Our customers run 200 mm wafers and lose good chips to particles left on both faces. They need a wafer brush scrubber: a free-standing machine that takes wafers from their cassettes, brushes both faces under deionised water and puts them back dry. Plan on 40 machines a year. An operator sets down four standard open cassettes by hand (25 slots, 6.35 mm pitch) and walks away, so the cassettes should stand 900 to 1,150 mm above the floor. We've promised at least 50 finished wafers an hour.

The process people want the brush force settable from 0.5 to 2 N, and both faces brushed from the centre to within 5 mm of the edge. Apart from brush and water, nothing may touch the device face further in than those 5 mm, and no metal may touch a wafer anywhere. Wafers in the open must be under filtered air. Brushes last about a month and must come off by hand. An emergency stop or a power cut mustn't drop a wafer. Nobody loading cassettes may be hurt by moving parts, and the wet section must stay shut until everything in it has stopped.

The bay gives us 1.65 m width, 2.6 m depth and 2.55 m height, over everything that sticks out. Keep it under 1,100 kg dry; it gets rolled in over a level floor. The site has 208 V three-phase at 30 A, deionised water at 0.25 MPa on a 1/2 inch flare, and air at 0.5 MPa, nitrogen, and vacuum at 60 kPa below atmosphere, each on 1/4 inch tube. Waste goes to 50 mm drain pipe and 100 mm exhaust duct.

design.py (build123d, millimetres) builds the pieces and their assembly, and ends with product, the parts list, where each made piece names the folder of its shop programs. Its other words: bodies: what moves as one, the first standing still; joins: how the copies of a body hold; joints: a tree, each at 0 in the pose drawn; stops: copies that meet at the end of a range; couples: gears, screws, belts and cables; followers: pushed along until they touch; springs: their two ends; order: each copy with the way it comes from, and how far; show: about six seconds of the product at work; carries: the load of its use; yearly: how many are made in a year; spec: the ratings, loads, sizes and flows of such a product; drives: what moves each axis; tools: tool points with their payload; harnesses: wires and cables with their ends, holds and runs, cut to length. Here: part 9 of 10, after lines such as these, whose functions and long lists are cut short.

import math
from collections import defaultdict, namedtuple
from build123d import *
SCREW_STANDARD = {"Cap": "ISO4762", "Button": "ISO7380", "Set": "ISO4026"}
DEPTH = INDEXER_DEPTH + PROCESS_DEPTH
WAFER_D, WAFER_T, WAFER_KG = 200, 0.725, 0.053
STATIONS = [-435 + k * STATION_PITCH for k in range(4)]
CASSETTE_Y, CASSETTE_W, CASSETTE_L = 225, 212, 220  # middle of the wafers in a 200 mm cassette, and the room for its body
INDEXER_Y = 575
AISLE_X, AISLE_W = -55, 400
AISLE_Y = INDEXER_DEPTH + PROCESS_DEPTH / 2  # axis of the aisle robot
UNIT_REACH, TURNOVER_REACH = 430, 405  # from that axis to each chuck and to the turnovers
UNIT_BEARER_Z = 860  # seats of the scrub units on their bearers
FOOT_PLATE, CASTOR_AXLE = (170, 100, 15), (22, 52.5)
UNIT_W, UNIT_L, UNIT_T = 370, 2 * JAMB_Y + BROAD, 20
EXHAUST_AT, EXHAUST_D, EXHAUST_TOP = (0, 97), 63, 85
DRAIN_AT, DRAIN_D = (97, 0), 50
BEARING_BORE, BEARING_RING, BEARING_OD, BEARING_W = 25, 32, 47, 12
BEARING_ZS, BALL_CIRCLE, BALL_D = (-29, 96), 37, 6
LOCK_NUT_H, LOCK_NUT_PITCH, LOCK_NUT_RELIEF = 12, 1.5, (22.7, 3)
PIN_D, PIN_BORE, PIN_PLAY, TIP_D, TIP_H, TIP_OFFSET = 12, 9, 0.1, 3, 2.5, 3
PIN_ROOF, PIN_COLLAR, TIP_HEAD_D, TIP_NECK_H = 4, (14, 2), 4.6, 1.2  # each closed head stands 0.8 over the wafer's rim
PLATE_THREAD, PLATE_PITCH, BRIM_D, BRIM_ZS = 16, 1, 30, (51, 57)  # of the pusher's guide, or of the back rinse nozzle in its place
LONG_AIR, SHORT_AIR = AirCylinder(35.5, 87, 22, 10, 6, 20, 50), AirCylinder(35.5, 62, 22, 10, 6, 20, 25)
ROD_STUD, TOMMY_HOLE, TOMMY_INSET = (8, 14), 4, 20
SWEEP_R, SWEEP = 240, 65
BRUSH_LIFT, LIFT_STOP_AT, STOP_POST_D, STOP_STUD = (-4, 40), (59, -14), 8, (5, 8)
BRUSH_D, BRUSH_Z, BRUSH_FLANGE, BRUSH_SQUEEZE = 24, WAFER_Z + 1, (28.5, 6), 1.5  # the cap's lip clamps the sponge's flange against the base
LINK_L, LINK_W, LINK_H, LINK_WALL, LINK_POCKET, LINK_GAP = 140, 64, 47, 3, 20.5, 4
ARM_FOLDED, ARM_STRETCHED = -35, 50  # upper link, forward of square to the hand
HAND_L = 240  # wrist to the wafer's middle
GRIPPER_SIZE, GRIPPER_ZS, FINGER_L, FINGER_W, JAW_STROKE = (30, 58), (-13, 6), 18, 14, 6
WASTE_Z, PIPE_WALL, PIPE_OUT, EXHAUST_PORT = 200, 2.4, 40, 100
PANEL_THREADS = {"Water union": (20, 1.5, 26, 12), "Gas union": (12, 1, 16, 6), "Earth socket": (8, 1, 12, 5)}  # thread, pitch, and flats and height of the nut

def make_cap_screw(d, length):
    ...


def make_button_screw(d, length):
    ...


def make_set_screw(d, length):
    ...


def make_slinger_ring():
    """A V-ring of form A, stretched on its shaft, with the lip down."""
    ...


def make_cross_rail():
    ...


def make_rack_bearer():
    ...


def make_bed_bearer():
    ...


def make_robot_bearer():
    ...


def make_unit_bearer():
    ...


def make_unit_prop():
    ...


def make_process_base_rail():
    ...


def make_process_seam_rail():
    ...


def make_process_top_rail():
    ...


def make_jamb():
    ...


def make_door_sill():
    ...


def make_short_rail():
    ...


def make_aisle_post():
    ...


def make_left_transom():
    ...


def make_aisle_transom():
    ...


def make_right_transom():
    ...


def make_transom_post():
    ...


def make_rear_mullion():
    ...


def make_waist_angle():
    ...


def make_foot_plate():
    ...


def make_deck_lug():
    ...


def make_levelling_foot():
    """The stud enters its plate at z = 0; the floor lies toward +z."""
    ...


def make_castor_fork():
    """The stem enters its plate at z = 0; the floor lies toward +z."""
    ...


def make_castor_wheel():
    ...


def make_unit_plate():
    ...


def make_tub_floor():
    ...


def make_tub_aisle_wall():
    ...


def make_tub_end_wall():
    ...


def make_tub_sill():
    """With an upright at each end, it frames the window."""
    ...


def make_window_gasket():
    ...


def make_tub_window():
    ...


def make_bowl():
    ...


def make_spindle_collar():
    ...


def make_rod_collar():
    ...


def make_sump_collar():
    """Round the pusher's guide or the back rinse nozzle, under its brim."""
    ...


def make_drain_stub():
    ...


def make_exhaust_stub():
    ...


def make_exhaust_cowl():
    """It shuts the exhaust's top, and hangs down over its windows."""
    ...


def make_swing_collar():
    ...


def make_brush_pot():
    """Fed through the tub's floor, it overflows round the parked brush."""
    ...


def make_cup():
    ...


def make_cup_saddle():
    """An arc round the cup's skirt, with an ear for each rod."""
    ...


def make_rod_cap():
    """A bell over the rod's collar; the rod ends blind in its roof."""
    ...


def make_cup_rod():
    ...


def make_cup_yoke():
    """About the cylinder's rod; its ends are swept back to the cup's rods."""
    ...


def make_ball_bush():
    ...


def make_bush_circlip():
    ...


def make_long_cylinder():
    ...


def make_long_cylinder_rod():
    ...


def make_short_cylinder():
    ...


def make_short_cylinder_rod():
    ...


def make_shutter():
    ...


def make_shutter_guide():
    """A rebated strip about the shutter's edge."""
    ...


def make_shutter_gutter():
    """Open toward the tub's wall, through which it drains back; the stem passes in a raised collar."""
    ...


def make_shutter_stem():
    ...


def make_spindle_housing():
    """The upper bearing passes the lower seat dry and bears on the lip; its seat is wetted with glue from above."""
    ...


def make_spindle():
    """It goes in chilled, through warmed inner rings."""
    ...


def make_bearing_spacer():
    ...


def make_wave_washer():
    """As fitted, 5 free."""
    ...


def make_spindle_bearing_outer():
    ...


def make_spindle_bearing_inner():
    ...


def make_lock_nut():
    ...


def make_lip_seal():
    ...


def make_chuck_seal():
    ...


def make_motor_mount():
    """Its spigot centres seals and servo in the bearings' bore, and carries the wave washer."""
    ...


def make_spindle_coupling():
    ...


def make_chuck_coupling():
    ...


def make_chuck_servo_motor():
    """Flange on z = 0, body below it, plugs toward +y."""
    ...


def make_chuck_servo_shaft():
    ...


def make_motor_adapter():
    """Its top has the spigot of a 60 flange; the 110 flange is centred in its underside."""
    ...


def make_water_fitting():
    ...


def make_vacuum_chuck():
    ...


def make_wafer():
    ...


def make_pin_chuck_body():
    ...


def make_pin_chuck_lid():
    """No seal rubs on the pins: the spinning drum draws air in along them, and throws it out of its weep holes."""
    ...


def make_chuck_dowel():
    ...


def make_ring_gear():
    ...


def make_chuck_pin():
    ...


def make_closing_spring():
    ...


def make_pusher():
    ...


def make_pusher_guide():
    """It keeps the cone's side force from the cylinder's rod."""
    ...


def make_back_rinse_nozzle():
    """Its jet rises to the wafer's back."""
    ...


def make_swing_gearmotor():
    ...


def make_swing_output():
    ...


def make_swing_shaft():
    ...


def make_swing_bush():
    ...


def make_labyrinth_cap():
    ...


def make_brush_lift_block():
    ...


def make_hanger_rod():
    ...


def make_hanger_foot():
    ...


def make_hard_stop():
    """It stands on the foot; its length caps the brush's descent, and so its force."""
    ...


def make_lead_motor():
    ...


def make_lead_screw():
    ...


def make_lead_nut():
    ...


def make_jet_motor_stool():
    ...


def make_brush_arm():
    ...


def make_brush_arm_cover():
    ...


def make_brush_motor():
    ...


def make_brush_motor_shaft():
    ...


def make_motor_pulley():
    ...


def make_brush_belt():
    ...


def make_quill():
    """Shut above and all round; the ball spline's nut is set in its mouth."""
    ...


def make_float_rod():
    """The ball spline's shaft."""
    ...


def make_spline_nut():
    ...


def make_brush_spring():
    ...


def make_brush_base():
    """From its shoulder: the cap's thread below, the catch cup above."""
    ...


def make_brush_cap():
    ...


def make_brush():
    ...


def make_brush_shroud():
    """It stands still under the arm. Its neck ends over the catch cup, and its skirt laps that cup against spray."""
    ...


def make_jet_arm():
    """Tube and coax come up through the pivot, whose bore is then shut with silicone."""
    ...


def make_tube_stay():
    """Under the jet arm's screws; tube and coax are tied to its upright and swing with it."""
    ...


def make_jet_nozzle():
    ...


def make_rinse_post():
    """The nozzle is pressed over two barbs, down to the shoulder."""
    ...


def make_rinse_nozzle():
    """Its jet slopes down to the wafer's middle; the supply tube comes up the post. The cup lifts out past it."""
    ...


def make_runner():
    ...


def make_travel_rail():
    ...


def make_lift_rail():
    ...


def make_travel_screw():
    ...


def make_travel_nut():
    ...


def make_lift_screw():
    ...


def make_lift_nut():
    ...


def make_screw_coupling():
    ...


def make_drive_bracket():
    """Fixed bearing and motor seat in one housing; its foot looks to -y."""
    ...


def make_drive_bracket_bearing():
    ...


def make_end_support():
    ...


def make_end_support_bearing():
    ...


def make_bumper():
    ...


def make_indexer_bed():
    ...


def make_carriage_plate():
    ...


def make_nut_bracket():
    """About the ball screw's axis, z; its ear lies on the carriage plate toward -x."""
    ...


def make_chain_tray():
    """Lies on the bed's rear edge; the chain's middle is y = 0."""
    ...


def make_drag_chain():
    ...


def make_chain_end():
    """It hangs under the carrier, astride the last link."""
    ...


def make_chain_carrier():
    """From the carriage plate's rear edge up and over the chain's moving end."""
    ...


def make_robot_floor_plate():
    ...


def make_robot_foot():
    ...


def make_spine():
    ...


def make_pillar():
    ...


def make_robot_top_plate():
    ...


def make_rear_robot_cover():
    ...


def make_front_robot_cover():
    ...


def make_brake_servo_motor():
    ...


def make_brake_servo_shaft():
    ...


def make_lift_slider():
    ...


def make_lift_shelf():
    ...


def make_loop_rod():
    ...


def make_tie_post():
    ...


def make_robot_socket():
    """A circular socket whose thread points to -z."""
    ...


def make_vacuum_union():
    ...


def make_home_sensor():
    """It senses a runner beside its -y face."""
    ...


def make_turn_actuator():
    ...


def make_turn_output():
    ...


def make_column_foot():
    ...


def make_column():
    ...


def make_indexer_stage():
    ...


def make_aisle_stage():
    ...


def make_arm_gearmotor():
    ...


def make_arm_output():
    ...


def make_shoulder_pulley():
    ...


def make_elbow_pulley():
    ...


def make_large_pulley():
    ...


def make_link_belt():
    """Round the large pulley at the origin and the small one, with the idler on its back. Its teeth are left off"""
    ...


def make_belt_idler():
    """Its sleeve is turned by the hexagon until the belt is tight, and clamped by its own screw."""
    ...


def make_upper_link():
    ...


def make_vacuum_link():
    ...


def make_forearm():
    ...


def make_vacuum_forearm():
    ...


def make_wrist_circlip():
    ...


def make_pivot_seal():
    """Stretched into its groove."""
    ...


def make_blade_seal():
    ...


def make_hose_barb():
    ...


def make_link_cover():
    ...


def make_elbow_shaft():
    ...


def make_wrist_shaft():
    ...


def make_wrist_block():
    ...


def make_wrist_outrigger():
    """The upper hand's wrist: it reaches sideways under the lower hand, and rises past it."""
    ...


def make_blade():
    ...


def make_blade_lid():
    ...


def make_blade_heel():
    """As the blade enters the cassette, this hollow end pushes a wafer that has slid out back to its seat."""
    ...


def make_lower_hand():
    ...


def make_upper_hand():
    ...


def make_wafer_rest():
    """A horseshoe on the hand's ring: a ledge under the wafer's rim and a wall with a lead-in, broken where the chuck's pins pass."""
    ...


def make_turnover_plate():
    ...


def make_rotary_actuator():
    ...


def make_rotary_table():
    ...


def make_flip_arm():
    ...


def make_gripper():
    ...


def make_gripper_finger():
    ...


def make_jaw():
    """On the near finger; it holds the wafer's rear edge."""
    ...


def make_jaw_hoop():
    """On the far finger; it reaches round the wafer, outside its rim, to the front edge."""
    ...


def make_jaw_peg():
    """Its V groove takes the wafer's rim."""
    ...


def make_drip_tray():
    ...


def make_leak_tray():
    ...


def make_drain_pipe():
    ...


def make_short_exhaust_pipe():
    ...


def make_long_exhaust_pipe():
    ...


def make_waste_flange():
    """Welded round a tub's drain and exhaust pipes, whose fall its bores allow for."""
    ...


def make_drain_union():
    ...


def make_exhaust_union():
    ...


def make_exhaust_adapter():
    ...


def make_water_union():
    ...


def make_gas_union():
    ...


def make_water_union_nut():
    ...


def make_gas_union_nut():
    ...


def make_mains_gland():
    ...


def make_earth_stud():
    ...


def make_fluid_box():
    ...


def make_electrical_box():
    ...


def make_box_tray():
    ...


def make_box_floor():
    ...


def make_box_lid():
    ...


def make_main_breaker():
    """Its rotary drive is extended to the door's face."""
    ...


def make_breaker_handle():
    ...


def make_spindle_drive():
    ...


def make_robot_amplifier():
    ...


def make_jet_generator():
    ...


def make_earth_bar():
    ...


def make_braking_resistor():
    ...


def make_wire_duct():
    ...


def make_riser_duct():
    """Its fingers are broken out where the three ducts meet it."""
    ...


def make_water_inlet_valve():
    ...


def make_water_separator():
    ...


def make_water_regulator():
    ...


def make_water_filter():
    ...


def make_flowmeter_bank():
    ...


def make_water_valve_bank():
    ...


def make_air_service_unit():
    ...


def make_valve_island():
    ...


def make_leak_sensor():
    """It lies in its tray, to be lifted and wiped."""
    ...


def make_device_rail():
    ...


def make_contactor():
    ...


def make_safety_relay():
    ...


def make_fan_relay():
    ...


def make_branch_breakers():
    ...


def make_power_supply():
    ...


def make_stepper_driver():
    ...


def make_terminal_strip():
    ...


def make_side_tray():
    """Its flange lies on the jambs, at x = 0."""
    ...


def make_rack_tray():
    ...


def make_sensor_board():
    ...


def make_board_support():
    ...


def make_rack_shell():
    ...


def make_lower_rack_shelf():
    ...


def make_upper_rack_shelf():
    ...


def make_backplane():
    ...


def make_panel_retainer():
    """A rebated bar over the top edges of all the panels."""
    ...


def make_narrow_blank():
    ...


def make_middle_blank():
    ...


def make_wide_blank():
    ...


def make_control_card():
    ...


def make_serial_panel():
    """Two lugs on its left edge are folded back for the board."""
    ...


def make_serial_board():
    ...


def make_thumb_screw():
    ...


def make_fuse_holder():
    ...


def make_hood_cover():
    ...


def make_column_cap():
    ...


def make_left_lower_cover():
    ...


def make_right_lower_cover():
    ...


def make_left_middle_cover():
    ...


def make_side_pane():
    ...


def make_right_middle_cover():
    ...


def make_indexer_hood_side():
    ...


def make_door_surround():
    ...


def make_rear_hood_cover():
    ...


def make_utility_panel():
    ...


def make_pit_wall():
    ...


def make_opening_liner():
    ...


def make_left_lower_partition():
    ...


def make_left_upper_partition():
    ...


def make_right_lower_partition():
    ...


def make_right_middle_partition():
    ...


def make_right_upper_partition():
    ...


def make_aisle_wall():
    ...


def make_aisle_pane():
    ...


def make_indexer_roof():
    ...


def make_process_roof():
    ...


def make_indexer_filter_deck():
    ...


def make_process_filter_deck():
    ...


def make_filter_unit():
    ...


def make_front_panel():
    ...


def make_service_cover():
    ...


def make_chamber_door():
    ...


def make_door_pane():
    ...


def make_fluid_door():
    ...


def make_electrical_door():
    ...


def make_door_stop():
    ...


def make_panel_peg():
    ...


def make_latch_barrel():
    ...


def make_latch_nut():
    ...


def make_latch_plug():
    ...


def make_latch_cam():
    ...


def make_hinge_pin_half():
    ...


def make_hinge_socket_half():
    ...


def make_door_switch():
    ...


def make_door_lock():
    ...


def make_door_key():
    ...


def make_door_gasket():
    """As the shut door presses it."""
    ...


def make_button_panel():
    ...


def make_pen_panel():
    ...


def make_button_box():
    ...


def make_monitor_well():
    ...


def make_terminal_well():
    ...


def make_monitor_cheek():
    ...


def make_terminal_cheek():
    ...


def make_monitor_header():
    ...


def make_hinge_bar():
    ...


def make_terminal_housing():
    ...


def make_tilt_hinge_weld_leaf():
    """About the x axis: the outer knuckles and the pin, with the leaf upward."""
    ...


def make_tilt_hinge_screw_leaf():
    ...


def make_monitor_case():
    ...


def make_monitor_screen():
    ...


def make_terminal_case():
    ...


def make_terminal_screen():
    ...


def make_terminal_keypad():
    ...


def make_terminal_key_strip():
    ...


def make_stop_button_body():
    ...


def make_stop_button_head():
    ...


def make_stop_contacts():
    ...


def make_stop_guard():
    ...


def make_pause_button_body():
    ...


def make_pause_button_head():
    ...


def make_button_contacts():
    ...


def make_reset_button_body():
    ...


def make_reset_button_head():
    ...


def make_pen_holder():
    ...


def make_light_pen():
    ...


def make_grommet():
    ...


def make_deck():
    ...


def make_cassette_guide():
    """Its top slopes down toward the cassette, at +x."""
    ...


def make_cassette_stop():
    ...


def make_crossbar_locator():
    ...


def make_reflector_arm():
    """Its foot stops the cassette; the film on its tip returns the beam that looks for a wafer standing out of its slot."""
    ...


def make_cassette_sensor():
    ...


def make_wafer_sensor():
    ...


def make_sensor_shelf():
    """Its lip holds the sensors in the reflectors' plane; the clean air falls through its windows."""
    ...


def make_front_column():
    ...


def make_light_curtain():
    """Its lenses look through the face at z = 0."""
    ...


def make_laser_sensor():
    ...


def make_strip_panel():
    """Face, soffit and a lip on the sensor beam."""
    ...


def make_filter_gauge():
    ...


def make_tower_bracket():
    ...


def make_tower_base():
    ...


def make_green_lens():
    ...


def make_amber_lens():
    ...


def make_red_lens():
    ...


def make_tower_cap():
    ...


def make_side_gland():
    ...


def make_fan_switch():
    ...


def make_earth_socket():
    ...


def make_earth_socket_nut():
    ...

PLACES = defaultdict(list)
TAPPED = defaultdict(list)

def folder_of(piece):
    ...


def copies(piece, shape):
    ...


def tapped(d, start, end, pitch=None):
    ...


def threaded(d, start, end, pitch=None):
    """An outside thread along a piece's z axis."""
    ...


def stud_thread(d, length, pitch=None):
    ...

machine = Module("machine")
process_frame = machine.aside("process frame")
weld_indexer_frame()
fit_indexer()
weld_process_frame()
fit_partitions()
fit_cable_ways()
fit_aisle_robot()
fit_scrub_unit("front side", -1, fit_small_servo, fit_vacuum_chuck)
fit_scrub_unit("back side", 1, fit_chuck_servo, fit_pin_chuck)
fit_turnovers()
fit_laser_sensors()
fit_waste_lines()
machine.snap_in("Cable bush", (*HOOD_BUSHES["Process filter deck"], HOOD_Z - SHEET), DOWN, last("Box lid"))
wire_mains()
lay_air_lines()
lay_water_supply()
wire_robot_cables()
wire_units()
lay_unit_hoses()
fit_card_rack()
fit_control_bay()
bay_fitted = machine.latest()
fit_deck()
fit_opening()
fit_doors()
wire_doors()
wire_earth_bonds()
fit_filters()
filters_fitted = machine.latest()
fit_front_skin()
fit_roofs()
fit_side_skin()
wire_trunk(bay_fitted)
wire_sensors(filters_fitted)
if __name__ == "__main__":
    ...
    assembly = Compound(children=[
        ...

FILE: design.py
        *copies("Cross rail", make_cross_rail()),  # Cross rail
        *copies("Rack bearer", make_rack_bearer()),  # Rack bearer
        *copies("Bed bearer", make_bed_bearer()),  # Bed bearer
        *copies("Robot bearer", make_robot_bearer()),  # Robot bearer
        *copies("Unit bearer", make_unit_bearer()),  # Unit bearer
        *copies("Unit prop", make_unit_prop()),  # Unit prop
        *copies("Process base rail", make_process_base_rail()),  # Process base rail
        *copies("Process seam rail", make_process_seam_rail()),  # Process seam rail
        *copies("Process top rail", make_process_top_rail()),  # Process top rail
        *copies("Jamb", make_jamb()),  # Jamb
        *copies("Door sill", make_door_sill()),  # Door sill
        *copies("Short rail", make_short_rail()),  # Short rail
        *copies("Aisle post", make_aisle_post()),  # Aisle post
        *copies("Left transom", make_left_transom()),  # Left transom
        *copies("Aisle transom", make_aisle_transom()),  # Aisle transom
        *copies("Right transom", make_right_transom()),  # Right transom
        *copies("Transom post", make_transom_post()),  # Transom post
        *copies("Rear mullion", make_rear_mullion()),  # Rear mullion
        *copies("Waist angle", make_waist_angle()),  # Waist angle
        *copies("Foot plate", make_foot_plate()),  # Foot plate
        *copies("Deck lug", make_deck_lug()),  # Deck lug
        *copies("Levelling foot", make_levelling_foot()),  # Levelling foot
        *copies("Castor fork", make_castor_fork()),  # Castor fork
        *copies("Castor wheel", make_castor_wheel()),  # Castor wheel
        *copies("Unit plate", make_unit_plate()),  # Unit plate
        *copies("Tub floor", make_tub_floor()),  # Tub floor
        *copies("Tub aisle wall", make_tub_aisle_wall()),  # Tub aisle wall
        *copies("Tub end wall", make_tub_end_wall()),  # Tub end wall
        *copies("Tub sill", make_tub_sill()),  # Tub sill
        *copies("Window gasket", make_window_gasket()),  # Window gasket
        *copies("Tub window", make_tub_window()),  # Tub window
        *copies("Bowl", make_bowl()),  # Bowl
        *copies("Spindle collar", make_spindle_collar()),  # Spindle collar
        *copies("Rod collar", make_rod_collar()),  # Rod collar
        *copies("Sump collar", make_sump_collar()),  # Sump collar
        *copies("Drain stub", make_drain_stub()),  # Drain stub
        *copies("Exhaust stub", make_exhaust_stub()),  # Exhaust stub
        *copies("Exhaust cowl", make_exhaust_cowl()),  # Exhaust cowl
        *copies("Swing collar", make_swing_collar()),  # Swing collar
        *copies("Brush pot", make_brush_pot()),  # Brush pot
        *copies("Cup", make_cup()),  # Cup
        *copies("Cup saddle", make_cup_saddle()),  # Cup saddle
        *copies("Rod cap", make_rod_cap()),  # Rod cap
        *copies("Cup rod", make_cup_rod()),  # Cup rod
        *copies("Cup yoke", make_cup_yoke()),  # Cup yoke
        *copies("Ball bush", make_ball_bush()),  # Ball bush
        *copies("Bush circlip", make_bush_circlip()),  # Bush circlip
        *copies("Long cylinder", make_long_cylinder()),  # Long cylinder
        *copies("Long cylinder rod", make_long_cylinder_rod()),  # Long cylinder rod
        *copies("Short cylinder", make_short_cylinder()),  # Short cylinder
        *copies("Short cylinder rod", make_short_cylinder_rod()),  # Short cylinder rod
        *copies("Shutter", make_shutter()),  # Shutter
        *copies("Shutter guide", make_shutter_guide()),  # Shutter guide
        *copies("Shutter gutter", make_shutter_gutter()),  # Shutter gutter
        *copies("Shutter stem", make_shutter_stem()),  # Shutter stem
        *copies("Spindle housing", make_spindle_housing()),  # Spindle housing
        *copies("Spindle", make_spindle()),  # Spindle
        *copies("Bearing spacer", make_bearing_spacer()),  # Bearing spacer
        *copies("Wave washer", make_wave_washer()),  # Wave washer
        *copies("Spindle bearing outer", make_spindle_bearing_outer()),  # Spindle bearing outer
        *copies("Spindle bearing inner", make_spindle_bearing_inner()),  # Spindle bearing inner
        *copies("Lock nut", make_lock_nut()),  # Lock nut
        *copies("Lip seal", make_lip_seal()),  # Lip seal
        *copies("Chuck seal", make_chuck_seal()),  # Chuck seal
        *copies("Motor mount", make_motor_mount()),  # Motor mount
        *copies("Spindle coupling", make_spindle_coupling()),  # Spindle coupling
        *copies("Slinger ring", make_slinger_ring()),  # Slinger ring
        *copies("Chuck coupling", make_chuck_coupling()),  # Chuck coupling
        *copies("Chuck servo motor", make_chuck_servo_motor()),  # Chuck servo motor
        *copies("Chuck servo shaft", make_chuck_servo_shaft()),  # Chuck servo shaft
        *copies("Motor adapter", make_motor_adapter()),  # Motor adapter
        *copies("Vacuum chuck", make_vacuum_chuck()),  # Vacuum chuck
        *copies("Wafer", make_wafer()),  # Wafer
        *copies("Pin chuck body", make_pin_chuck_body()),  # Pin chuck body
        *copies("Pin chuck lid", make_pin_chuck_lid()),  # Pin chuck lid
        *copies("Chuck dowel", make_chuck_dowel()),  # Chuck dowel
        *copies("Ring gear", make_ring_gear()),  # Ring gear
        *copies("Chuck pin", make_chuck_pin()),  # Chuck pin
        *copies("Closing spring", make_closing_spring()),  # Closing spring
        *copies("Pusher", make_pusher()),  # Pusher
        *copies("Pusher guide", make_pusher_guide()),  # Pusher guide
        *copies("Back rinse nozzle", make_back_rinse_nozzle()),  # Back rinse nozzle
        *copies("Water fitting", make_water_fitting()),  # Water fitting
        *copies("Swing gearmotor", make_swing_gearmotor()),  # Swing gearmotor
        *copies("Swing output", make_swing_output()),  # Swing output
        *copies("Swing shaft", make_swing_shaft()),  # Swing shaft
        *copies("Swing bush", make_swing_bush()),  # Swing bush
        *copies("Labyrinth cap", make_labyrinth_cap()),  # Labyrinth cap
        *copies("Brush lift block", make_brush_lift_block()),  # Brush lift block
        *copies("Hanger rod", make_hanger_rod()),  # Hanger rod
        *copies("Hanger foot", make_hanger_foot()),  # Hanger foot
        *copies("Hard stop", make_hard_stop()),  # Hard stop
        *copies("Lead motor", make_lead_motor()),  # Lead motor
        *copies("Lead screw", make_lead_screw()),  # Lead screw
        *copies("Lead nut", make_lead_nut()),  # Lead nut
        *copies("Jet motor stool", make_jet_motor_stool()),  # Jet motor stool
        *copies("Brush arm", make_brush_arm()),  # Brush arm
        *copies("Brush arm cover", make_brush_arm_cover()),  # Brush arm cover
        *copies("Brush motor", make_brush_motor()),  # Brush motor
        *copies("Brush motor shaft", make_brush_motor_shaft()),  # Brush motor shaft
        *copies("Motor pulley", make_motor_pulley()),  # Motor pulley
        *copies("Brush belt", make_brush_belt()),  # Brush belt
        *copies("Quill", make_quill()),  # Quill
        *copies("Float rod", make_float_rod()),  # Float rod
        *copies("Spline nut", make_spline_nut()),  # Spline nut
        *copies("Brush spring", make_brush_spring()),  # Brush spring
        *copies("Brush base", make_brush_base()),  # Brush base
        *copies("Brush cap", make_brush_cap()),  # Brush cap
        *copies("Brush", make_brush()),  # Brush
        *copies("Brush shroud", make_brush_shroud()),  # Brush shroud
        *copies("Jet arm", make_jet_arm()),  # Jet arm
        *copies("Tube stay", make_tube_stay()),  # Tube stay
        *copies("Jet nozzle", make_jet_nozzle()),  # Jet nozzle
        *copies("Rinse post", make_rinse_post()),  # Rinse post
        *copies("Rinse nozzle", make_rinse_nozzle()),  # Rinse nozzle
        *copies("Travel rail", make_travel_rail()),  # Travel rail
        *copies("Runner", make_runner()),  # Runner
        *copies("Lift rail", make_lift_rail()),  # Lift rail
        *copies("Travel screw", make_travel_screw()),  # Travel screw
        *copies("Travel nut", make_travel_nut()),  # Travel nut
        *copies("Lift screw", make_lift_screw()),  # Lift screw
        *copies("Lift nut", make_lift_nut()),  # Lift nut
        *copies("Screw coupling", make_screw_coupling()),  # Screw coupling
        *copies("Drive bracket", make_drive_bracket()),  # Drive bracket
        *copies("Drive bracket bearing", make_drive_bracket_bearing()),  # Drive bracket bearing
        *copies("End support", make_end_support()),  # End support
        *copies("End support bearing", make_end_support_bearing()),  # End support bearing
        *copies("Bumper", make_bumper()),  # Bumper
        *copies("Indexer bed", make_indexer_bed()),  # Indexer bed
        *copies("Carriage plate", make_carriage_plate()),  # Carriage plate
        *copies("Nut bracket", make_nut_bracket()),  # Nut bracket
        *copies("Chain tray", make_chain_tray()),  # Chain tray
        *copies("Drag chain", make_drag_chain()),  # Drag chain
        *copies("Chain end", make_chain_end()),  # Chain end
        *copies("Chain carrier", make_chain_carrier()),  # Chain carrier
        *copies("Robot floor plate", make_robot_floor_plate()),  # Robot floor plate
        *copies("Robot foot", make_robot_foot()),  # Robot foot
        *copies("Spine", make_spine()),  # Spine
        *copies("Pillar", make_pillar()),  # Pillar
        *copies("Robot top plate", make_robot_top_plate()),  # Robot top plate
        *copies("Front robot cover", make_front_robot_cover()),  # Front robot cover
        *copies("Rear robot cover", make_rear_robot_cover()),  # Rear robot cover
        *copies("Brake servo motor", make_brake_servo_motor()),  # Brake servo motor
        *copies("Brake servo shaft", make_brake_servo_shaft()),  # Brake servo shaft
        *copies("Lift slider", make_lift_slider()),  # Lift slider
        *copies("Lift shelf", make_lift_shelf()),  # Lift shelf
        *copies("Loop rod", make_loop_rod()),  # Loop rod
        *copies("Tie post", make_tie_post()),  # Tie post
        *copies("Robot socket", make_robot_socket()),  # Robot socket
        *copies("Vacuum union", make_vacuum_union()),  # Vacuum union
        *copies("Home sensor", make_home_sensor()),  # Home sensor
        *copies("Turn actuator", make_turn_actuator()),  # Turn actuator
        *copies("Turn output", make_turn_output()),  # Turn output
        *copies("Column foot", make_column_foot()),  # Column foot
        *copies("Column", make_column()),  # Column
        *copies("Indexer stage", make_indexer_stage()),  # Indexer stage
        *copies("Aisle stage", make_aisle_stage()),  # Aisle stage
        *copies("Arm gearmotor", make_arm_gearmotor()),  # Arm gearmotor
        *copies("Arm output", make_arm_output()),  # Arm output
        *copies("Shoulder pulley", make_shoulder_pulley()),  # Shoulder pulley
        *copies("Elbow pulley", make_elbow_pulley()),  # Elbow pulley
        *copies("Large pulley", make_large_pulley()),  # Large pulley
        *copies("Link belt", make_link_belt()),  # Link belt
        *copies("Belt idler", make_belt_idler()),  # Belt idler
        *copies("Upper link", make_upper_link()),  # Upper link
        *copies("Vacuum link", make_vacuum_link()),  # Vacuum link
        *copies("Forearm", make_forearm()),  # Forearm
        *copies("Vacuum forearm", make_vacuum_forearm()),  # Vacuum forearm
        *copies("Wrist circlip", make_wrist_circlip()),  # Wrist circlip
        *copies("Pivot seal", make_pivot_seal()),  # Pivot seal
        *copies("Blade seal", make_blade_seal()),  # Blade seal
        *copies("Hose barb", make_hose_barb()),  # Hose barb
        *copies("Link cover", make_link_cover()),  # Link cover
        *copies("Elbow shaft", make_elbow_shaft()),  # Elbow shaft
        *copies("Wrist shaft", make_wrist_shaft()),  # Wrist shaft
        *copies("Wrist block", make_wrist_block()),  # Wrist block
        *copies("Wrist outrigger", make_wrist_outrigger()),  # Wrist outrigger
        *copies("Blade", make_blade()),  # Blade
        *copies("Blade lid", make_blade_lid()),  # Blade lid
        *copies("Blade heel", make_blade_heel()),  # Blade heel
        *copies("Lower hand", make_lower_hand()),  # Lower hand
        *copies("Upper hand", make_upper_hand()),  # Upper hand
        *copies("Wafer rest", make_wafer_rest()),  # Wafer rest
        *copies("Turnover plate", make_turnover_plate()),  # Turnover plate
        *copies("Rotary actuator", make_rotary_actuator()),  # Rotary actuator
        *copies("Rotary table", make_rotary_table()),  # Rotary table
        *copies("Flip arm", make_flip_arm()),  # Flip arm
        *copies("Gripper", make_gripper()),  # Gripper
        *copies("Gripper finger", make_gripper_finger()),  # Gripper finger
        *copies("Jaw", make_jaw()),  # Jaw
        *copies("Jaw hoop", make_jaw_hoop()),  # Jaw hoop
        *copies("Jaw peg", make_jaw_peg()),  # Jaw peg
        *copies("Drip tray", make_drip_tray()),  # Drip tray
        *copies("Leak tray", make_leak_tray()),  # Leak tray
        *copies("Drain pipe", make_drain_pipe()),  # Drain pipe
        *copies("Short exhaust pipe", make_short_exhaust_pipe()),  # Short exhaust pipe
        *copies("Long exhaust pipe", make_long_exhaust_pipe()),  # Long exhaust pipe
        *copies("Waste flange", make_waste_flange()),  # Waste flange
        *copies("Drain union", make_drain_union()),  # Drain union
        *copies("Exhaust union", make_exhaust_union()),  # Exhaust union
        *copies("Exhaust adapter", make_exhaust_adapter()),  # Exhaust adapter
        *copies("Water union", make_water_union()),  # Water union
        *copies("Gas union", make_gas_union()),  # Gas union
        *copies("Water union nut", make_water_union_nut()),  # Water union nut
        *copies("Gas union nut", make_gas_union_nut()),  # Gas union nut
        *copies("Mains gland", make_mains_gland()),  # Mains gland
        *copies("Earth stud", make_earth_stud()),  # Earth stud
        *copies("Fluid box", make_fluid_box()),  # Fluid box
        *copies("Electrical box", make_electrical_box()),  # Electrical box
        *copies("Box tray", make_box_tray()),  # Box tray
        *copies("Box floor", make_box_floor()),  # Box floor
        *copies("Box lid", make_box_lid()),  # Box lid
        *copies("Main breaker", make_main_breaker()),  # Main breaker
        *copies("Breaker handle", make_breaker_handle()),  # Breaker handle
        *copies("Spindle drive", make_spindle_drive()),  # Spindle drive
        *copies("Robot amplifier", make_robot_amplifier()),  # Robot amplifier
        *copies("Jet generator", make_jet_generator()),  # Jet generator
        *copies("Earth bar", make_earth_bar()),  # Earth bar
        *copies("Braking resistor", make_braking_resistor()),  # Braking resistor
        *copies("Wire duct", make_wire_duct()),  # Wire duct
        *copies("Riser duct", make_riser_duct()),  # Riser duct
        *copies("Water inlet valve", make_water_inlet_valve()),  # Water inlet valve
        *copies("Water separator", make_water_separator()),  # Water separator
        *copies("Water regulator", make_water_regulator()),  # Water regulator
        *copies("Water filter", make_water_filter()),  # Water filter
        *copies("Flowmeter bank", make_flowmeter_bank()),  # Flowmeter bank
        *copies("Water valve bank", make_water_valve_bank()),  # Water valve bank
        *copies("Air service unit", make_air_service_unit()),  # Air service unit
        *copies("Valve island", make_valve_island()),  # Valve island
        *copies("Leak sensor", make_leak_sensor()),  # Leak sensor
        *copies("Device rail", make_device_rail()),  # Device rail
        *copies("Contactor", make_contactor()),  # Contactor
        *copies("Safety relay", make_safety_relay()),  # Safety relay
        *copies("Fan relay", make_fan_relay()),  # Fan relay
        *copies("Branch breakers", make_branch_breakers()),  # Branch breakers
        *copies("Power supply", make_power_supply()),  # Power supply
        *copies("Stepper driver", make_stepper_driver()),  # Stepper driver
        *copies("Terminal strip", make_terminal_strip()),  # Terminal strip
        *copies("Side tray", make_side_tray()),  # Side tray
        *copies("Rack tray", make_rack_tray()),  # Rack tray
        *copies("Sensor board", make_sensor_board()),  # Sensor board
        *copies("Board support", make_board_support()),  # Board support
        *copies("Rack shell", make_rack_shell()),  # Rack shell
        *copies("Lower rack shelf", make_lower_rack_shelf()),  # Lower rack shelf
        *copies("Upper rack shelf", make_upper_rack_shelf()),  # Upper rack shelf
        *copies("Backplane", make_backplane()),  # Backplane
        *copies("Panel retainer", make_panel_retainer()),  # Panel retainer
        *copies("Narrow blank", make_narrow_blank()),  # Narrow blank
        *copies("Middle blank", make_middle_blank()),  # Middle blank
        *copies("Wide blank", make_wide_blank()),  # Wide blank
        *copies("Control card", make_control_card()),  # Control card
        *copies("Serial panel", make_serial_panel()),  # Serial panel
        *copies("Serial board", make_serial_board()),  # Serial board
        *copies("Thumb screw", make_thumb_screw()),  # Thumb screw
        *copies("Fuse holder", make_fuse_holder()),  # Fuse holder
        *copies("Hood cover", make_hood_cover()),  # Hood cover
        *copies("Column cap", make_column_cap()),  # Column cap
        *copies("Left lower cover", make_left_lower_cover()),  # Left lower cover
        *copies("Right lower cover", make_right_lower_cover()),  # Right lower cover
        *copies("Left middle cover", make_left_middle_cover()),  # Left middle cover
        *copies("Side pane", make_side_pane()),  # Side pane
        *copies("Right middle cover", make_right_middle_cover()),  # Right middle cover
        *copies("Indexer hood side", make_indexer_hood_side()),  # Indexer hood side
        *copies("Door surround", make_door_surround()),  # Door surround
        *copies("Rear hood cover", make_rear_hood_cover()),  # Rear hood cover
        *copies("Utility panel", make_utility_panel()),  # Utility panel
        *copies("Pit wall", make_pit_wall()),  # Pit wall
        *copies("Opening liner", make_opening_liner()),  # Opening liner
        *copies("Left lower partition", make_left_lower_partition()),  # Left lower partition
        *copies("Left upper partition", make_left_upper_partition()),  # Left upper partition
        *copies("Right lower partition", make_right_lower_partition()),  # Right lower partition
        *copies("Right middle partition", make_right_middle_partition()),  # Right middle partition
        *copies("Right upper partition", make_right_upper_partition()),  # Right upper partition
        *copies("Aisle wall", make_aisle_wall()),  # Aisle wall
        *copies("Aisle pane", make_aisle_pane()),  # Aisle pane
        *copies("Indexer roof", make_indexer_roof()),  # Indexer roof
        *copies("Process roof", make_process_roof()),  # Process roof
        *copies("Indexer filter deck", make_indexer_filter_deck()),  # Indexer filter deck
        *copies("Process filter deck", make_process_filter_deck()),  # Process filter deck
        *copies("Filter unit", make_filter_unit()),  # Filter unit
        *copies("Front panel", make_front_panel()),  # Front panel
        *copies("Service cover", make_service_cover()),  # Service cover
        *copies("Chamber door", make_chamber_door()),  # Chamber door
        *copies("Door pane", make_door_pane()),  # Door pane
        *copies("Fluid door", make_fluid_door()),  # Fluid door
        *copies("Electrical door", make_electrical_door()),  # Electrical door
        *copies("Door stop", make_door_stop()),  # Door stop
        *copies("Panel peg", make_panel_peg()),  # Panel peg
        *copies("Latch barrel", make_latch_barrel()),  # Latch barrel
        *copies("Latch nut", make_latch_nut()),  # Latch nut
        *copies("Latch plug", make_latch_plug()),  # Latch plug
        *copies("Latch cam", make_latch_cam()),  # Latch cam
        *copies("Hinge pin half", make_hinge_pin_half()),  # Hinge pin half
        *copies("Hinge socket half", make_hinge_socket_half()),  # Hinge socket half
        *copies("Door switch", make_door_switch()),  # Door switch
        *copies("Door lock", make_door_lock()),  # Door lock
        *copies("Door key", make_door_key()),  # Door key
        *copies("Door gasket", make_door_gasket()),  # Door gasket
        *copies("Button panel", make_button_panel()),  # Button panel
        *copies("Pen panel", make_pen_panel()),  # Pen panel
        *copies("Button box", make_button_box()),  # Button box
        *copies("Monitor well", make_monitor_well()),  # Monitor well
        *copies("Terminal well", make_terminal_well()),  # Terminal well
        *copies("Monitor cheek", make_monitor_cheek()),  # Monitor cheek
        *copies("Terminal cheek", make_terminal_cheek()),  # Terminal cheek
        *copies("Monitor header", make_monitor_header()),  # Monitor header
        *copies("Hinge bar", make_hinge_bar()),  # Hinge bar
        *copies("Terminal housing", make_terminal_housing()),  # Terminal housing
        *copies("Tilt hinge weld leaf", make_tilt_hinge_weld_leaf()),  # Tilt hinge weld leaf

        *copies("Tilt hinge screw leaf", make_tilt_hinge_screw_leaf()),  # Tilt hinge screw leaf
        *copies("Monitor case", make_monitor_case()),  # Monitor case
        *copies("Monitor screen", make_monitor_screen()),  # Monitor screen
        *copies("Terminal case", make_terminal_case()),  # Terminal case
        *copies("Terminal screen", make_terminal_screen()),  # Terminal screen
        *copies("Terminal keypad", make_terminal_keypad()),  # Terminal keypad
        *copies("Terminal key strip", make_terminal_key_strip()),  # Terminal key strip
        *copies("Stop button body", make_stop_button_body()),  # Stop button body
        *copies("Stop button head", make_stop_button_head()),  # Stop button head
        *copies("Stop contacts", make_stop_contacts()),  # Stop contacts
        *copies("Stop guard", make_stop_guard()),  # Stop guard
        *copies("Pause button body", make_pause_button_body()),  # Pause button body
        *copies("Pause button head", make_pause_button_head()),  # Pause button head
        *copies("Button contacts", make_button_contacts()),  # Button contacts
        *copies("Reset button body", make_reset_button_body()),  # Reset button body
        *copies("Reset button head", make_reset_button_head()),  # Reset button head
        *copies("Pen holder", make_pen_holder()),  # Pen holder
        *copies("Light pen", make_light_pen()),  # Light pen
        *copies("Grommet", make_grommet()),  # Grommet
        *copies("Deck", make_deck()),  # Deck
        *copies("Cassette guide", make_cassette_guide()),  # Cassette guide
        *copies("Cassette stop", make_cassette_stop()),  # Cassette stop
        *copies("Crossbar locator", make_crossbar_locator()),  # Crossbar locator
        *copies("Reflector arm", make_reflector_arm()),  # Reflector arm
        *copies("Cassette sensor", make_cassette_sensor()),  # Cassette sensor
        *copies("Wafer sensor", make_wafer_sensor()),  # Wafer sensor
        *copies("Sensor shelf", make_sensor_shelf()),  # Sensor shelf
        *copies("Front column", make_front_column()),  # Front column
        *copies("Light curtain", make_light_curtain()),  # Light curtain
        *copies("Laser sensor", make_laser_sensor()),  # Laser sensor
        *copies("Strip panel", make_strip_panel()),  # Strip panel
        *copies("Filter gauge", make_filter_gauge()),  # Filter gauge
        *copies("Tower bracket", make_tower_bracket()),  # Tower bracket
        *copies("Tower base", make_tower_base()),  # Tower base
        *copies("Green lens", make_green_lens()),  # Green lens
        *copies("Amber lens", make_amber_lens()),  # Amber lens
        *copies("Red lens", make_red_lens()),  # Red lens
        *copies("Tower cap", make_tower_cap()),  # Tower cap
        *copies("Side gland", make_side_gland()),  # Side gland
        *copies("Fan switch", make_fan_switch()),  # Fan switch
        *copies("Earth socket", make_earth_socket()),  # Earth socket
        *copies("Earth socket nut", make_earth_socket_nut()),  # Earth socket nut
        *copies("Button screw M3x5", make_button_screw(3, 5)),  # Button screw M3x5
        *copies("Button screw M3x8", make_button_screw(3, 8)),  # Button screw M3x8
        *copies("Button screw M3x10", make_button_screw(3, 10)),  # Button screw M3x10
        *copies("Button screw M4x8", make_button_screw(4, 8)),  # Button screw M4x8
        *copies("Button screw M4x12", make_button_screw(4, 12)),  # Button screw M4x12
        *copies("Cap screw M2.5x25", make_cap_screw(2.5, 25)),  # Cap screw M2.5x25
        *copies("Cap screw M3x10", make_cap_screw(3, 10)),  # Cap screw M3x10
        *copies("Cap screw M3x30", make_cap_screw(3, 30)),  # Cap screw M3x30
        *copies("Cap screw M4x16", make_cap_screw(4, 16)),  # Cap screw M4x16
        *copies("Cap screw M4x20", make_cap_screw(4, 20)),  # Cap screw M4x20
        *copies("Cap screw M4x25", make_cap_screw(4, 25)),  # Cap screw M4x25
        *copies("Cap screw M4x70", make_cap_screw(4, 70)),  # Cap screw M4x70
        *copies("Cap screw M4x100", make_cap_screw(4, 100)),  # Cap screw M4x100
        *copies("Cap screw M5x12", make_cap_screw(5, 12)),  # Cap screw M5x12
        *copies("Cap screw M5x16", make_cap_screw(5, 16)),  # Cap screw M5x16
        *copies("Cap screw M5x20", make_cap_screw(5, 20)),  # Cap screw M5x20
        *copies("Cap screw M6x12", make_cap_screw(6, 12)),  # Cap screw M6x12
        *copies("Cap screw M6x20", make_cap_screw(6, 20)),  # Cap screw M6x20
        *copies("Cap screw M6x35", make_cap_screw(6, 35)),  # Cap screw M6x35
        *copies("Cap screw M6x55", make_cap_screw(6, 55)),  # Cap screw M6x55
        *copies("Cap screw M8x20", make_cap_screw(8, 20)),  # Cap screw M8x20
        *copies("Cap screw M8x35", make_cap_screw(8, 35)),  # Cap screw M8x35
        *copies("Set screw M3x5", make_set_screw(3, 5)),  # Set screw M3x5
        *copies("Set screw M4x6", make_set_screw(4, 6)),  # Set screw M4x6
        *copies("Set screw M5x10", make_set_screw(5, 10)),  # Set screw M5x10
    ])


# ---------------------------------------------------------------- Product

POLISHED = ("stainless steel 304", "polished stainless steel")
STAINLESS = ("stainless steel 304", "stainless steel")
WET_STEEL = ("stainless steel 316", "stainless steel")
HARD_ROD = ("stainless steel 440C", "ground steel")
ANODISED = ("aluminium 6061-T6", "anodised aluminium")
ZINC_PLATED = ("steel DC01", "yellow trivalent-passivated zinc steel")  # ISO 19598 Fe//Zn8//Cn//T0, dyed yellow
PVC = ("PVC", "#d9d6c8 plastic")
PVC_PIPE = ("PVC", "grey plastic")
CLEAR_PVC = ("PVC", "clear")
PP = ("PP", "white plastic")
PEEK = ("PEEK", "#b8a888 plastic")
PVDF = ("PVDF", "#eeeadc plastic")
PFA = ("PFA", "#e8ecec plastic")
ACETAL = ("acetal (POM)", "#f2efe0 plastic")
ALUMINA = ("ceramic Al2O3", "#f1ecdc plastic")

SERVO = "AC servo motor 0.4 kW, 200 V, 3000 rpm, 1.27 N m, flange 60, plain shaft 14"
BRAKE_SERVO = SERVO + ", brake"
CHUCK_SERVO = "AC servo motor 1.2 kW, 200 V 5 A, 3000 rpm, 4 N m, medium inertia 5.4 kg cm2, flange 110, plain shaft 19"
BALL_SPLINE = "miniature ball spline 6, stainless, nut 12 x 21 without seals, shaft 42 long with stop ring and flat"
ARM_MOTOR = "AC servo gearmotor 42 flange, 0.1 kW, battery-less multi-turn absolute encoder, strain wave reducer 50 to 1, 3.5 N m, hollow flange output, bore 8"
TURN_ACTUATOR = "AC servo actuator 0.1 kW, battery-less multi-turn absolute encoder, strain wave reducer, hollow unit 17, 50 to 1, 16 N m, bore 19"
GUIDE = "profile rail and two carriages 20, standard, rail cut to length, 17.8 kN"
TRAVEL_SCREW = "ball screw and nut 16 x 16, thread 970 long, 7.1 kN"
LIFT_SCREW = "ball screw and nut 16 x 10, thread 420 long, 10.8 kN"
DRIVE_BRACKET = "fixed screw support 12 with lock nut, in motor bracket for 60 flange, axis 35 high"
END_SUPPORT = "free end support for ball screw, bearing 6000, block 60 x 53, axis 35 high"
PIVOT_BEARING = "double-row angular contact bearing 3000, 10 x 26 x 12, sealed"
CASTOR = "low machine castor, stem M12, 65 x 41 cast nylon, 400 kg"
SWING_MOTOR = "stepper gearmotor 42 flange with absolute encoder, 24 V 1.2 A, strain wave reducer 50 to 1, 3.5 N m, hollow D shaft 14, bore 9"
LEAD_MOTOR = "stepper motor NEMA 17, 1.2 A, with absolute encoder, lead screw Tr8 x 2, 100 long, and flange nut"
BRUSH_MOTOR = "stepper motor NEMA 11, 32 long, shaft 5 x 16, 0.67 A, 0.06 N m"
LONG_CYLINDER = "air cylinder ISO 21287, bore 20, stroke 50, two reed switches"
SHORT_CYLINDER = "air cylinder ISO 21287, bore 20, stroke 25, two reed switches"
ROTARY_TABLE = "pneumatic rotary actuator, table type 20, 180 degrees, shock absorbers, air and signal feed-through, two reed switches, 1.8 N m"
GRIPPER = "parallel air gripper actuator 12, two pistons, spring opened, stroke 6 a finger, 15 N, analogue jaw position sensor"
LATCH = "cam lock 19 x 20, cam 40, coin slot, quarter turn"
BREAKER = "moulded-case breaker switch, 3 poles, 30 A, 240 V, with extended rotary handle, lockable"
DOOR_HINGE = "weld-on lift-off hinge 12 x 80, stainless, 40 kg a pair"
TILT_HINGE = "torque hinge 50 long, 5.5 N m, one leaf to weld"  # a pair holds three times the tilted terminal's 3.6 N m
MONITOR = "LCD monitor 12.1 inch, 24 V 25 W"
TERMINAL = "operator terminal 10.4 inch with keypad, 24 V 20 W"
TOWER = "light tower 60 mm, 3 segments and buzzer, direct mount, 24 V 6 W"
EMERGENCY = "emergency stop button 22 mm, 44 mm head, twist release, 2 NC"
PUSH_BUTTON = "industrial push button 22 mm, 1 NO + 1 NC; 36 mm yellow head in guard ring 70, or flush blue head"


def made(piece, material, finish, threads=(), **more):
    screwed = {"threads": [*threads, *TAPPED[piece]]} if threads or TAPPED[piece] else {}
    return piece, {"folder": folder_of(piece), "material": material, "finish": finish, **screwed, **more}


def bought(piece, name, material, finish, grams, threads=(), **more):
    screwed = {"threads": [*threads, *TAPPED[piece]]} if threads or TAPPED[piece] else {}
    return piece, {"bought": name, "material": material, "finish": finish, "grams": grams, **screwed, **more}


def with_nut(piece, name, material, finish, grams):
    d, pitch, _, height = PANEL_THREADS[piece]
    fitting = bought(piece, name, material, finish, grams[0], threaded(d, 0, -height - 5, pitch))
    return fitting, bought(piece + " nut", name, material, finish, grams[1], [tapped(d, (0, 0, 0), (0, 0, height), pitch)])


def standard(piece, name, finish="stainless steel"):
    return piece, {"bought": name, "finish": finish}


def standard_screws():
    """Those on bodies that move go in with thread locker."""
    names = [piece.split() for piece in PLACES if " screw M" in piece]
    return [standard(f"{head} screw {size}", f"{SCREW_STANDARD[head]} {size}") for head, _, size in names]


def both_units(**moves):
    return {f"{unit} {joint.replace('_', ' ')}": value for unit in ("front side", "back side") for joint, value in moves.items()}


WETTED = ("Tub floor", "Bowl", "Cup", "Rod cap", "Exhaust cowl", "Window gasket", "Vacuum chuck", "Pin chuck lid", "Chuck pin", "Brush", "Brush base", "Brush cap", "Brush pot", "Rinse nozzle", "Back rinse nozzle", "Jet nozzle")
CASSETTE_REACH, CHUCK_REACH, JAWS_REACH = (round(math.degrees(math.asin((reach - HAND_L) / (2 * LINK_L))) - ARM_FOLDED, 1) for reach in (INDEXER_Y - CASSETTE_Y, UNIT_REACH, TURNOVER_REACH))
BACK_SCRUB_R = (WAFER_D + TIP_D - TIP_HEAD_D - BRUSH_D) / 2 - 1  # on the pin chuck the brush lifts off inside the pins' heads
BACK_SCRUB_END = round(60 - 2 * math.degrees(math.asin(BACK_SCRUB_R / (2 * SWEEP_R))), 1)
FRONT_UNIT_X = AISLE_X - UNIT_REACH
FLOWS = [  # of the front side's unit: drain and exhaust
    {"of": "water", "bar": 0.1, "in": (FRONT_UNIT_X + DRAIN_AT[0], AISLE_Y, UNIT_BEARER_Z), "out": (FRONT_UNIT_X + DRAIN_AT[0], DEPTH, WASTE_Z), "bore": 30},
    {"of": "air", "bar": 0.003, "in": (FRONT_UNIT_X, AISLE_Y + EXHAUST_AT[1], UNIT_BEARER_Z), "out": (FRONT_UNIT_X, DEPTH, WASTE_Z), "bore": 40},
]
SHOW = [
    (0.6, {"indexer travel": STATIONS[0] - AISLE_X, "indexer lift": 120, "monitor": 45, "terminal": 45}),
    (0.5, {"indexer arm": CASSETTE_REACH}),
    (0.2, {"indexer lift": 124}),
    (0.4, {"indexer arm": 0}),
    (0.6, {"indexer travel": 0, "indexer turn": 180, "aisle lift": 130}),
    (0.5, {"indexer arm": 80, "upper arm": 80}),
    (0.4, {"indexer arm": 0, "upper arm": 0, "lower front jaw": JAW_STROKE, "lower rear jaw": JAW_STROKE}),
    (0.5, {"aisle turn": 180, "aisle lift": 38, "indexer turn": 0, "indexer travel": STATIONS[3] - AISLE_X}),
    (0.4, {"lower arm": JAWS_REACH}),
    (0.2, {"lower front jaw": 0, "lower rear jaw": 0, "aisle lift": 30}),
    (0.4, {"lower arm": 0}),
    (0.6, {"lower turnover": 180, "upper turnover": 180, "aisle turn": 90, "aisle lift": 52, **both_units(shutter=50), "back side pusher": 25}),
    (0.4, {"lower arm": CHUCK_REACH}),
    (0.2, {"aisle lift": 42}),
    (0.4, {"lower arm": 0, "back side pusher": 0}),
    (0.4, both_units(shutter=0, cup=50, brush_lift=40)),
    (0.5, both_units(brush_swing=60, spindle=360, brush_spin=-360)),
    (0.2, both_units(brush_lift=0, spindle=600, brush_spin=-600)),
    (0.1, both_units(brush_lift=-2, brush_float=1.75, spindle=720, brush_spin=-720)),
    (0.9, {"front side brush swing": 36, "back side brush swing": BACK_SCRUB_END, **both_units(spindle=1800, brush_spin=-1800)}),
    (0.3, both_units(brush_lift=40, brush_float=0, spindle=2160)),
    (0.8, both_units(brush_swing=0, jet_swing=55, spindle=3600)),
    (0.4, {**both_units(jet_swing=0, brush_lift=0, cup=0), "right chamber door latch": 90}),
    (0.7, {"right chamber door": 100}),
]

product = {
    "name": "Wafer brush scrubber, 200 mm",
    "yearly": 40,
    "pieces": dict([
        standard("Nut M6", "ISO4032 M6"),
        bought("Servo motor", SERVO, "aluminium and steel", "black paint", 1180),
        bought("Servo shaft", SERVO, "steel C45", "steel", 120),
        bought("Pivot bearing outer", PIVOT_BEARING, "bearing steel", "ground steel", 20),
        bought("Pivot bearing inner", PIVOT_BEARING, "bearing steel", "ground steel", 8),
        bought("Small pulley", "timing pulley GT2, 40 teeth, 6 mm belt, bore 10, one flange", "aluminium", "aluminium", 15),
        bought("Cable port", "snap bushing for 60 hole, bore 56", "PA6", "black plastic", 5),
        bought("Cable bush", "snap bushing for 22 hole, bore 18", "PA6", "black plastic", 1.5),
        made("Left front post", *POLISHED),
        made("Right front post", *POLISHED),
        made("Indexer rear post", *POLISHED),
        made("Joint post", *POLISHED),
        made("Rear post", *POLISHED),
        made("Indexer edge rail", *POLISHED),
        made("Indexer seam rail", *POLISHED),
        made("Window post", *POLISHED),
        made("Window bar", *POLISHED),
        made("Front sill", *POLISHED),
        made("Fascia rail", *POLISHED),
        made("Deck rail", *POLISHED),
        made("Strip rail", *POLISHED),
        made("Sensor beam", *POLISHED),
        made("Hood rail", *POLISHED),
        made("Top rail", *POLISHED),
        made("Cross rail", *POLISHED),
        made("Rack bearer", *POLISHED),
        made("Bed bearer", *POLISHED),
        made("Robot bearer", *POLISHED),
        made("Unit bearer", *POLISHED),
        made("Unit prop", *POLISHED),
        made("Process base rail", *POLISHED),
        made("Process seam rail", *POLISHED),
        made("Process top rail", *POLISHED),
        made("Jamb", *POLISHED),
        made("Door sill", *POLISHED),
        made("Short rail", *POLISHED),
        made("Aisle post", *POLISHED),
        made("Left transom", *POLISHED),
        made("Aisle transom", *POLISHED),
        made("Right transom", *POLISHED),
        made("Transom post", *POLISHED),
        made("Rear mullion", *POLISHED),
        made("Waist angle", *POLISHED),
        made("Foot plate", *STAINLESS),
        made("Deck lug", *STAINLESS),
        bought("Levelling foot", "stainless levelling foot with lock nut, stud M16, pad 80, 800 kg", "stainless steel", "stainless steel", 238, threads=threaded(16, -25, 55)),
        bought("Castor fork", CASTOR, "steel", "zinc steel", 420, threads=threaded(12, 0, -FOOT_PLATE[2])),
        bought("Castor wheel", CASTOR, "PA6 cast", "white plastic", 150),
        made("Unit plate", *ANODISED),
        made("Tub floor", *PVC),
        made("Tub aisle wall", *PVC),
        made("Tub end wall", *PVC),
        made("Tub sill", *PVC),
        made("Window gasket", "rubber EPDM", "black rubber"),
        made("Tub window", *CLEAR_PVC),
        made("Bowl", *PVC_PIPE),
        made("Spindle collar", *PVC_PIPE),
        made("Rod collar", *PVC_PIPE),
        made("Sump collar", *PVC_PIPE),
        made("Drain stub", *PVC_PIPE),
        made("Exhaust stub", *PVC_PIPE),
        made("Exhaust cowl", *PVC_PIPE),
        made("Swing collar", *PVC_PIPE),
        made("Brush pot", *PVC_PIPE),
        made("Cup", *PP),
        made("Cup saddle", *PP),
        made("Rod cap", *PP),
        made("Cup rod", *HARD_ROD, threads=stud_thread(*ROD_STUD)),
        made("Cup yoke", *ANODISED),
        bought("Ball bush", "stainless linear ball bush 12 x 21 x 30, two circlip grooves, sealed both ends", "stainless steel", "ground steel", 32),
        bought("Bush circlip", "shaft circlip DIN 471 21 x 1.2, stainless, groove 20 x 1.3", "stainless spring steel", "stainless steel", 1.4),
        bought("Long cylinder", LONG_CYLINDER, "aluminium", "anodised aluminium", 200),
        bought("Long cylinder rod", LONG_CYLINDER, "stainless steel", "bright steel", 60),
        bought("Short cylinder", SHORT_CYLINDER, "aluminium", "anodised aluminium", 95),
        bought("Short cylinder rod", SHORT_CYLINDER, "stainless steel", "bright steel", 28),
        made("Shutter", *PVC),
        made("Shutter guide", *PVC),
        made("Shutter gutter", *PVC),
        made("Shutter stem", *WET_STEEL, threads=stud_thread(LONG_AIR.thread, 10)),
        made("Spindle housing", *ANODISED),
        made("Spindle", *WET_STEEL, threads=threaded(BEARING_BORE, BEARING_ZS[0] - LOCK_NUT_RELIEF[1], BEARING_ZS[0] - LOCK_NUT_H, LOCK_NUT_PITCH)),
        made("Bearing spacer", *STAINLESS),
        bought("Wave washer", "wave spring for bearing 47, 5 free, 150 N at 3", "stainless spring steel", "stainless steel", 3),
        standard("Spindle bearing outer", "BEARING 6005", "ground steel"),
        standard("Spindle bearing inner", "BEARING 6005", "ground steel"),
        bought("Lock nut", "precision lock nut M25 x 1.5, 38 x 12", "steel C45", "blackened steel", 58, threads=[tapped(BEARING_BORE, (0, 0, 0), (0, 0, LOCK_NUT_H), LOCK_NUT_PITCH)]),
        bought("Lip seal", "rotary lip seal 20 x 35 x 7, FKM with PTFE lip, for vacuum", "rubber FKM", "black rubber", 6),
        standard("Chuck seal", "ORING 13x1.5", "black rubber"),
        made("Motor mount", *ANODISED),
        bought("Spindle coupling", "bellows coupling with clamp hubs, 10 N m, 40 x 44, bores 14", "aluminium hubs, stainless steel bellows", "aluminium", 90),
        bought("Slinger ring", "V-ring seal VA 14, FKM", "rubber FKM", "black rubber", 1),
        bought("Chuck coupling", "bellows coupling with clamp hubs, 10 N m, 40 x 44, bores 14 and 19", "aluminium hubs, stainless steel bellows", "aluminium", 85),
        bought("Chuck servo motor", CHUCK_SERVO, "aluminium and steel", "black paint", 5100),
        bought("Chuck servo shaft", CHUCK_SERVO, "steel C45", "steel", 410),
        made("Motor adapter", *ANODISED),
        made("Vacuum chuck", *PEEK),
        bought("Wafer", "silicon wafer 200 mm, notched", "silicon", "#59606e chrome", 53, prop=True),
        made("Pin chuck body", *PVDF),
        made("Pin chuck lid", *PVDF),
        standard("Chuck dowel", "ISO2338 4x12"),
        made("Ring gear", *PEEK),
        made("Chuck pin", *PEEK),
        made("Closing spring", "stainless steel 304", "stainless steel"),
        made("Pusher", *PEEK, threads=stud_thread(SHORT_AIR.thread, 8)),
        made("Pusher guide", *WET_STEEL, threads=stud_thread(PLATE_THREAD, UNIT_T, PLATE_PITCH)),
        made("Back rinse nozzle", *PVDF, threads=stud_thread(PLATE_THREAD, UNIT_T, PLATE_PITCH)),
        bought("Water fitting", "push-in fitting, straight, PVDF, thread M5, for 6 tube", "PVDF", "white plastic", 2.4, threads=threaded(5, 0, -4)),
        bought("Swing gearmotor", SWING_MOTOR, "aluminium and steel", "black paint", 560),
        bought("Swing output", SWING_MOTOR, "steel", "bright steel", 38),
        made("Swing shaft", *WET_STEEL),
        bought("Swing bush", "polymer plain bush 25 x 28 x 20, dry running", "PTFE compound", "white plastic", 4),
        made("Labyrinth cap", *PP),
        made("Brush lift block", *ANODISED),
        made("Hanger rod", *HARD_ROD, threads=stud_thread(*ROD_STUD)),
        made("Hanger foot", *ANODISED),
        made("Hard stop", *STAINLESS, threads=stud_thread(*STOP_STUD)),
        bought("Lead motor", LEAD_MOTOR, "steel and aluminium", "black paint", 280),
        bought("Lead screw", LEAD_MOTOR, "stainless steel", "bright steel", 52),
        bought("Lead nut", LEAD_MOTOR, "brass", "brass", 12),
        made("Jet motor stool", *ANODISED),
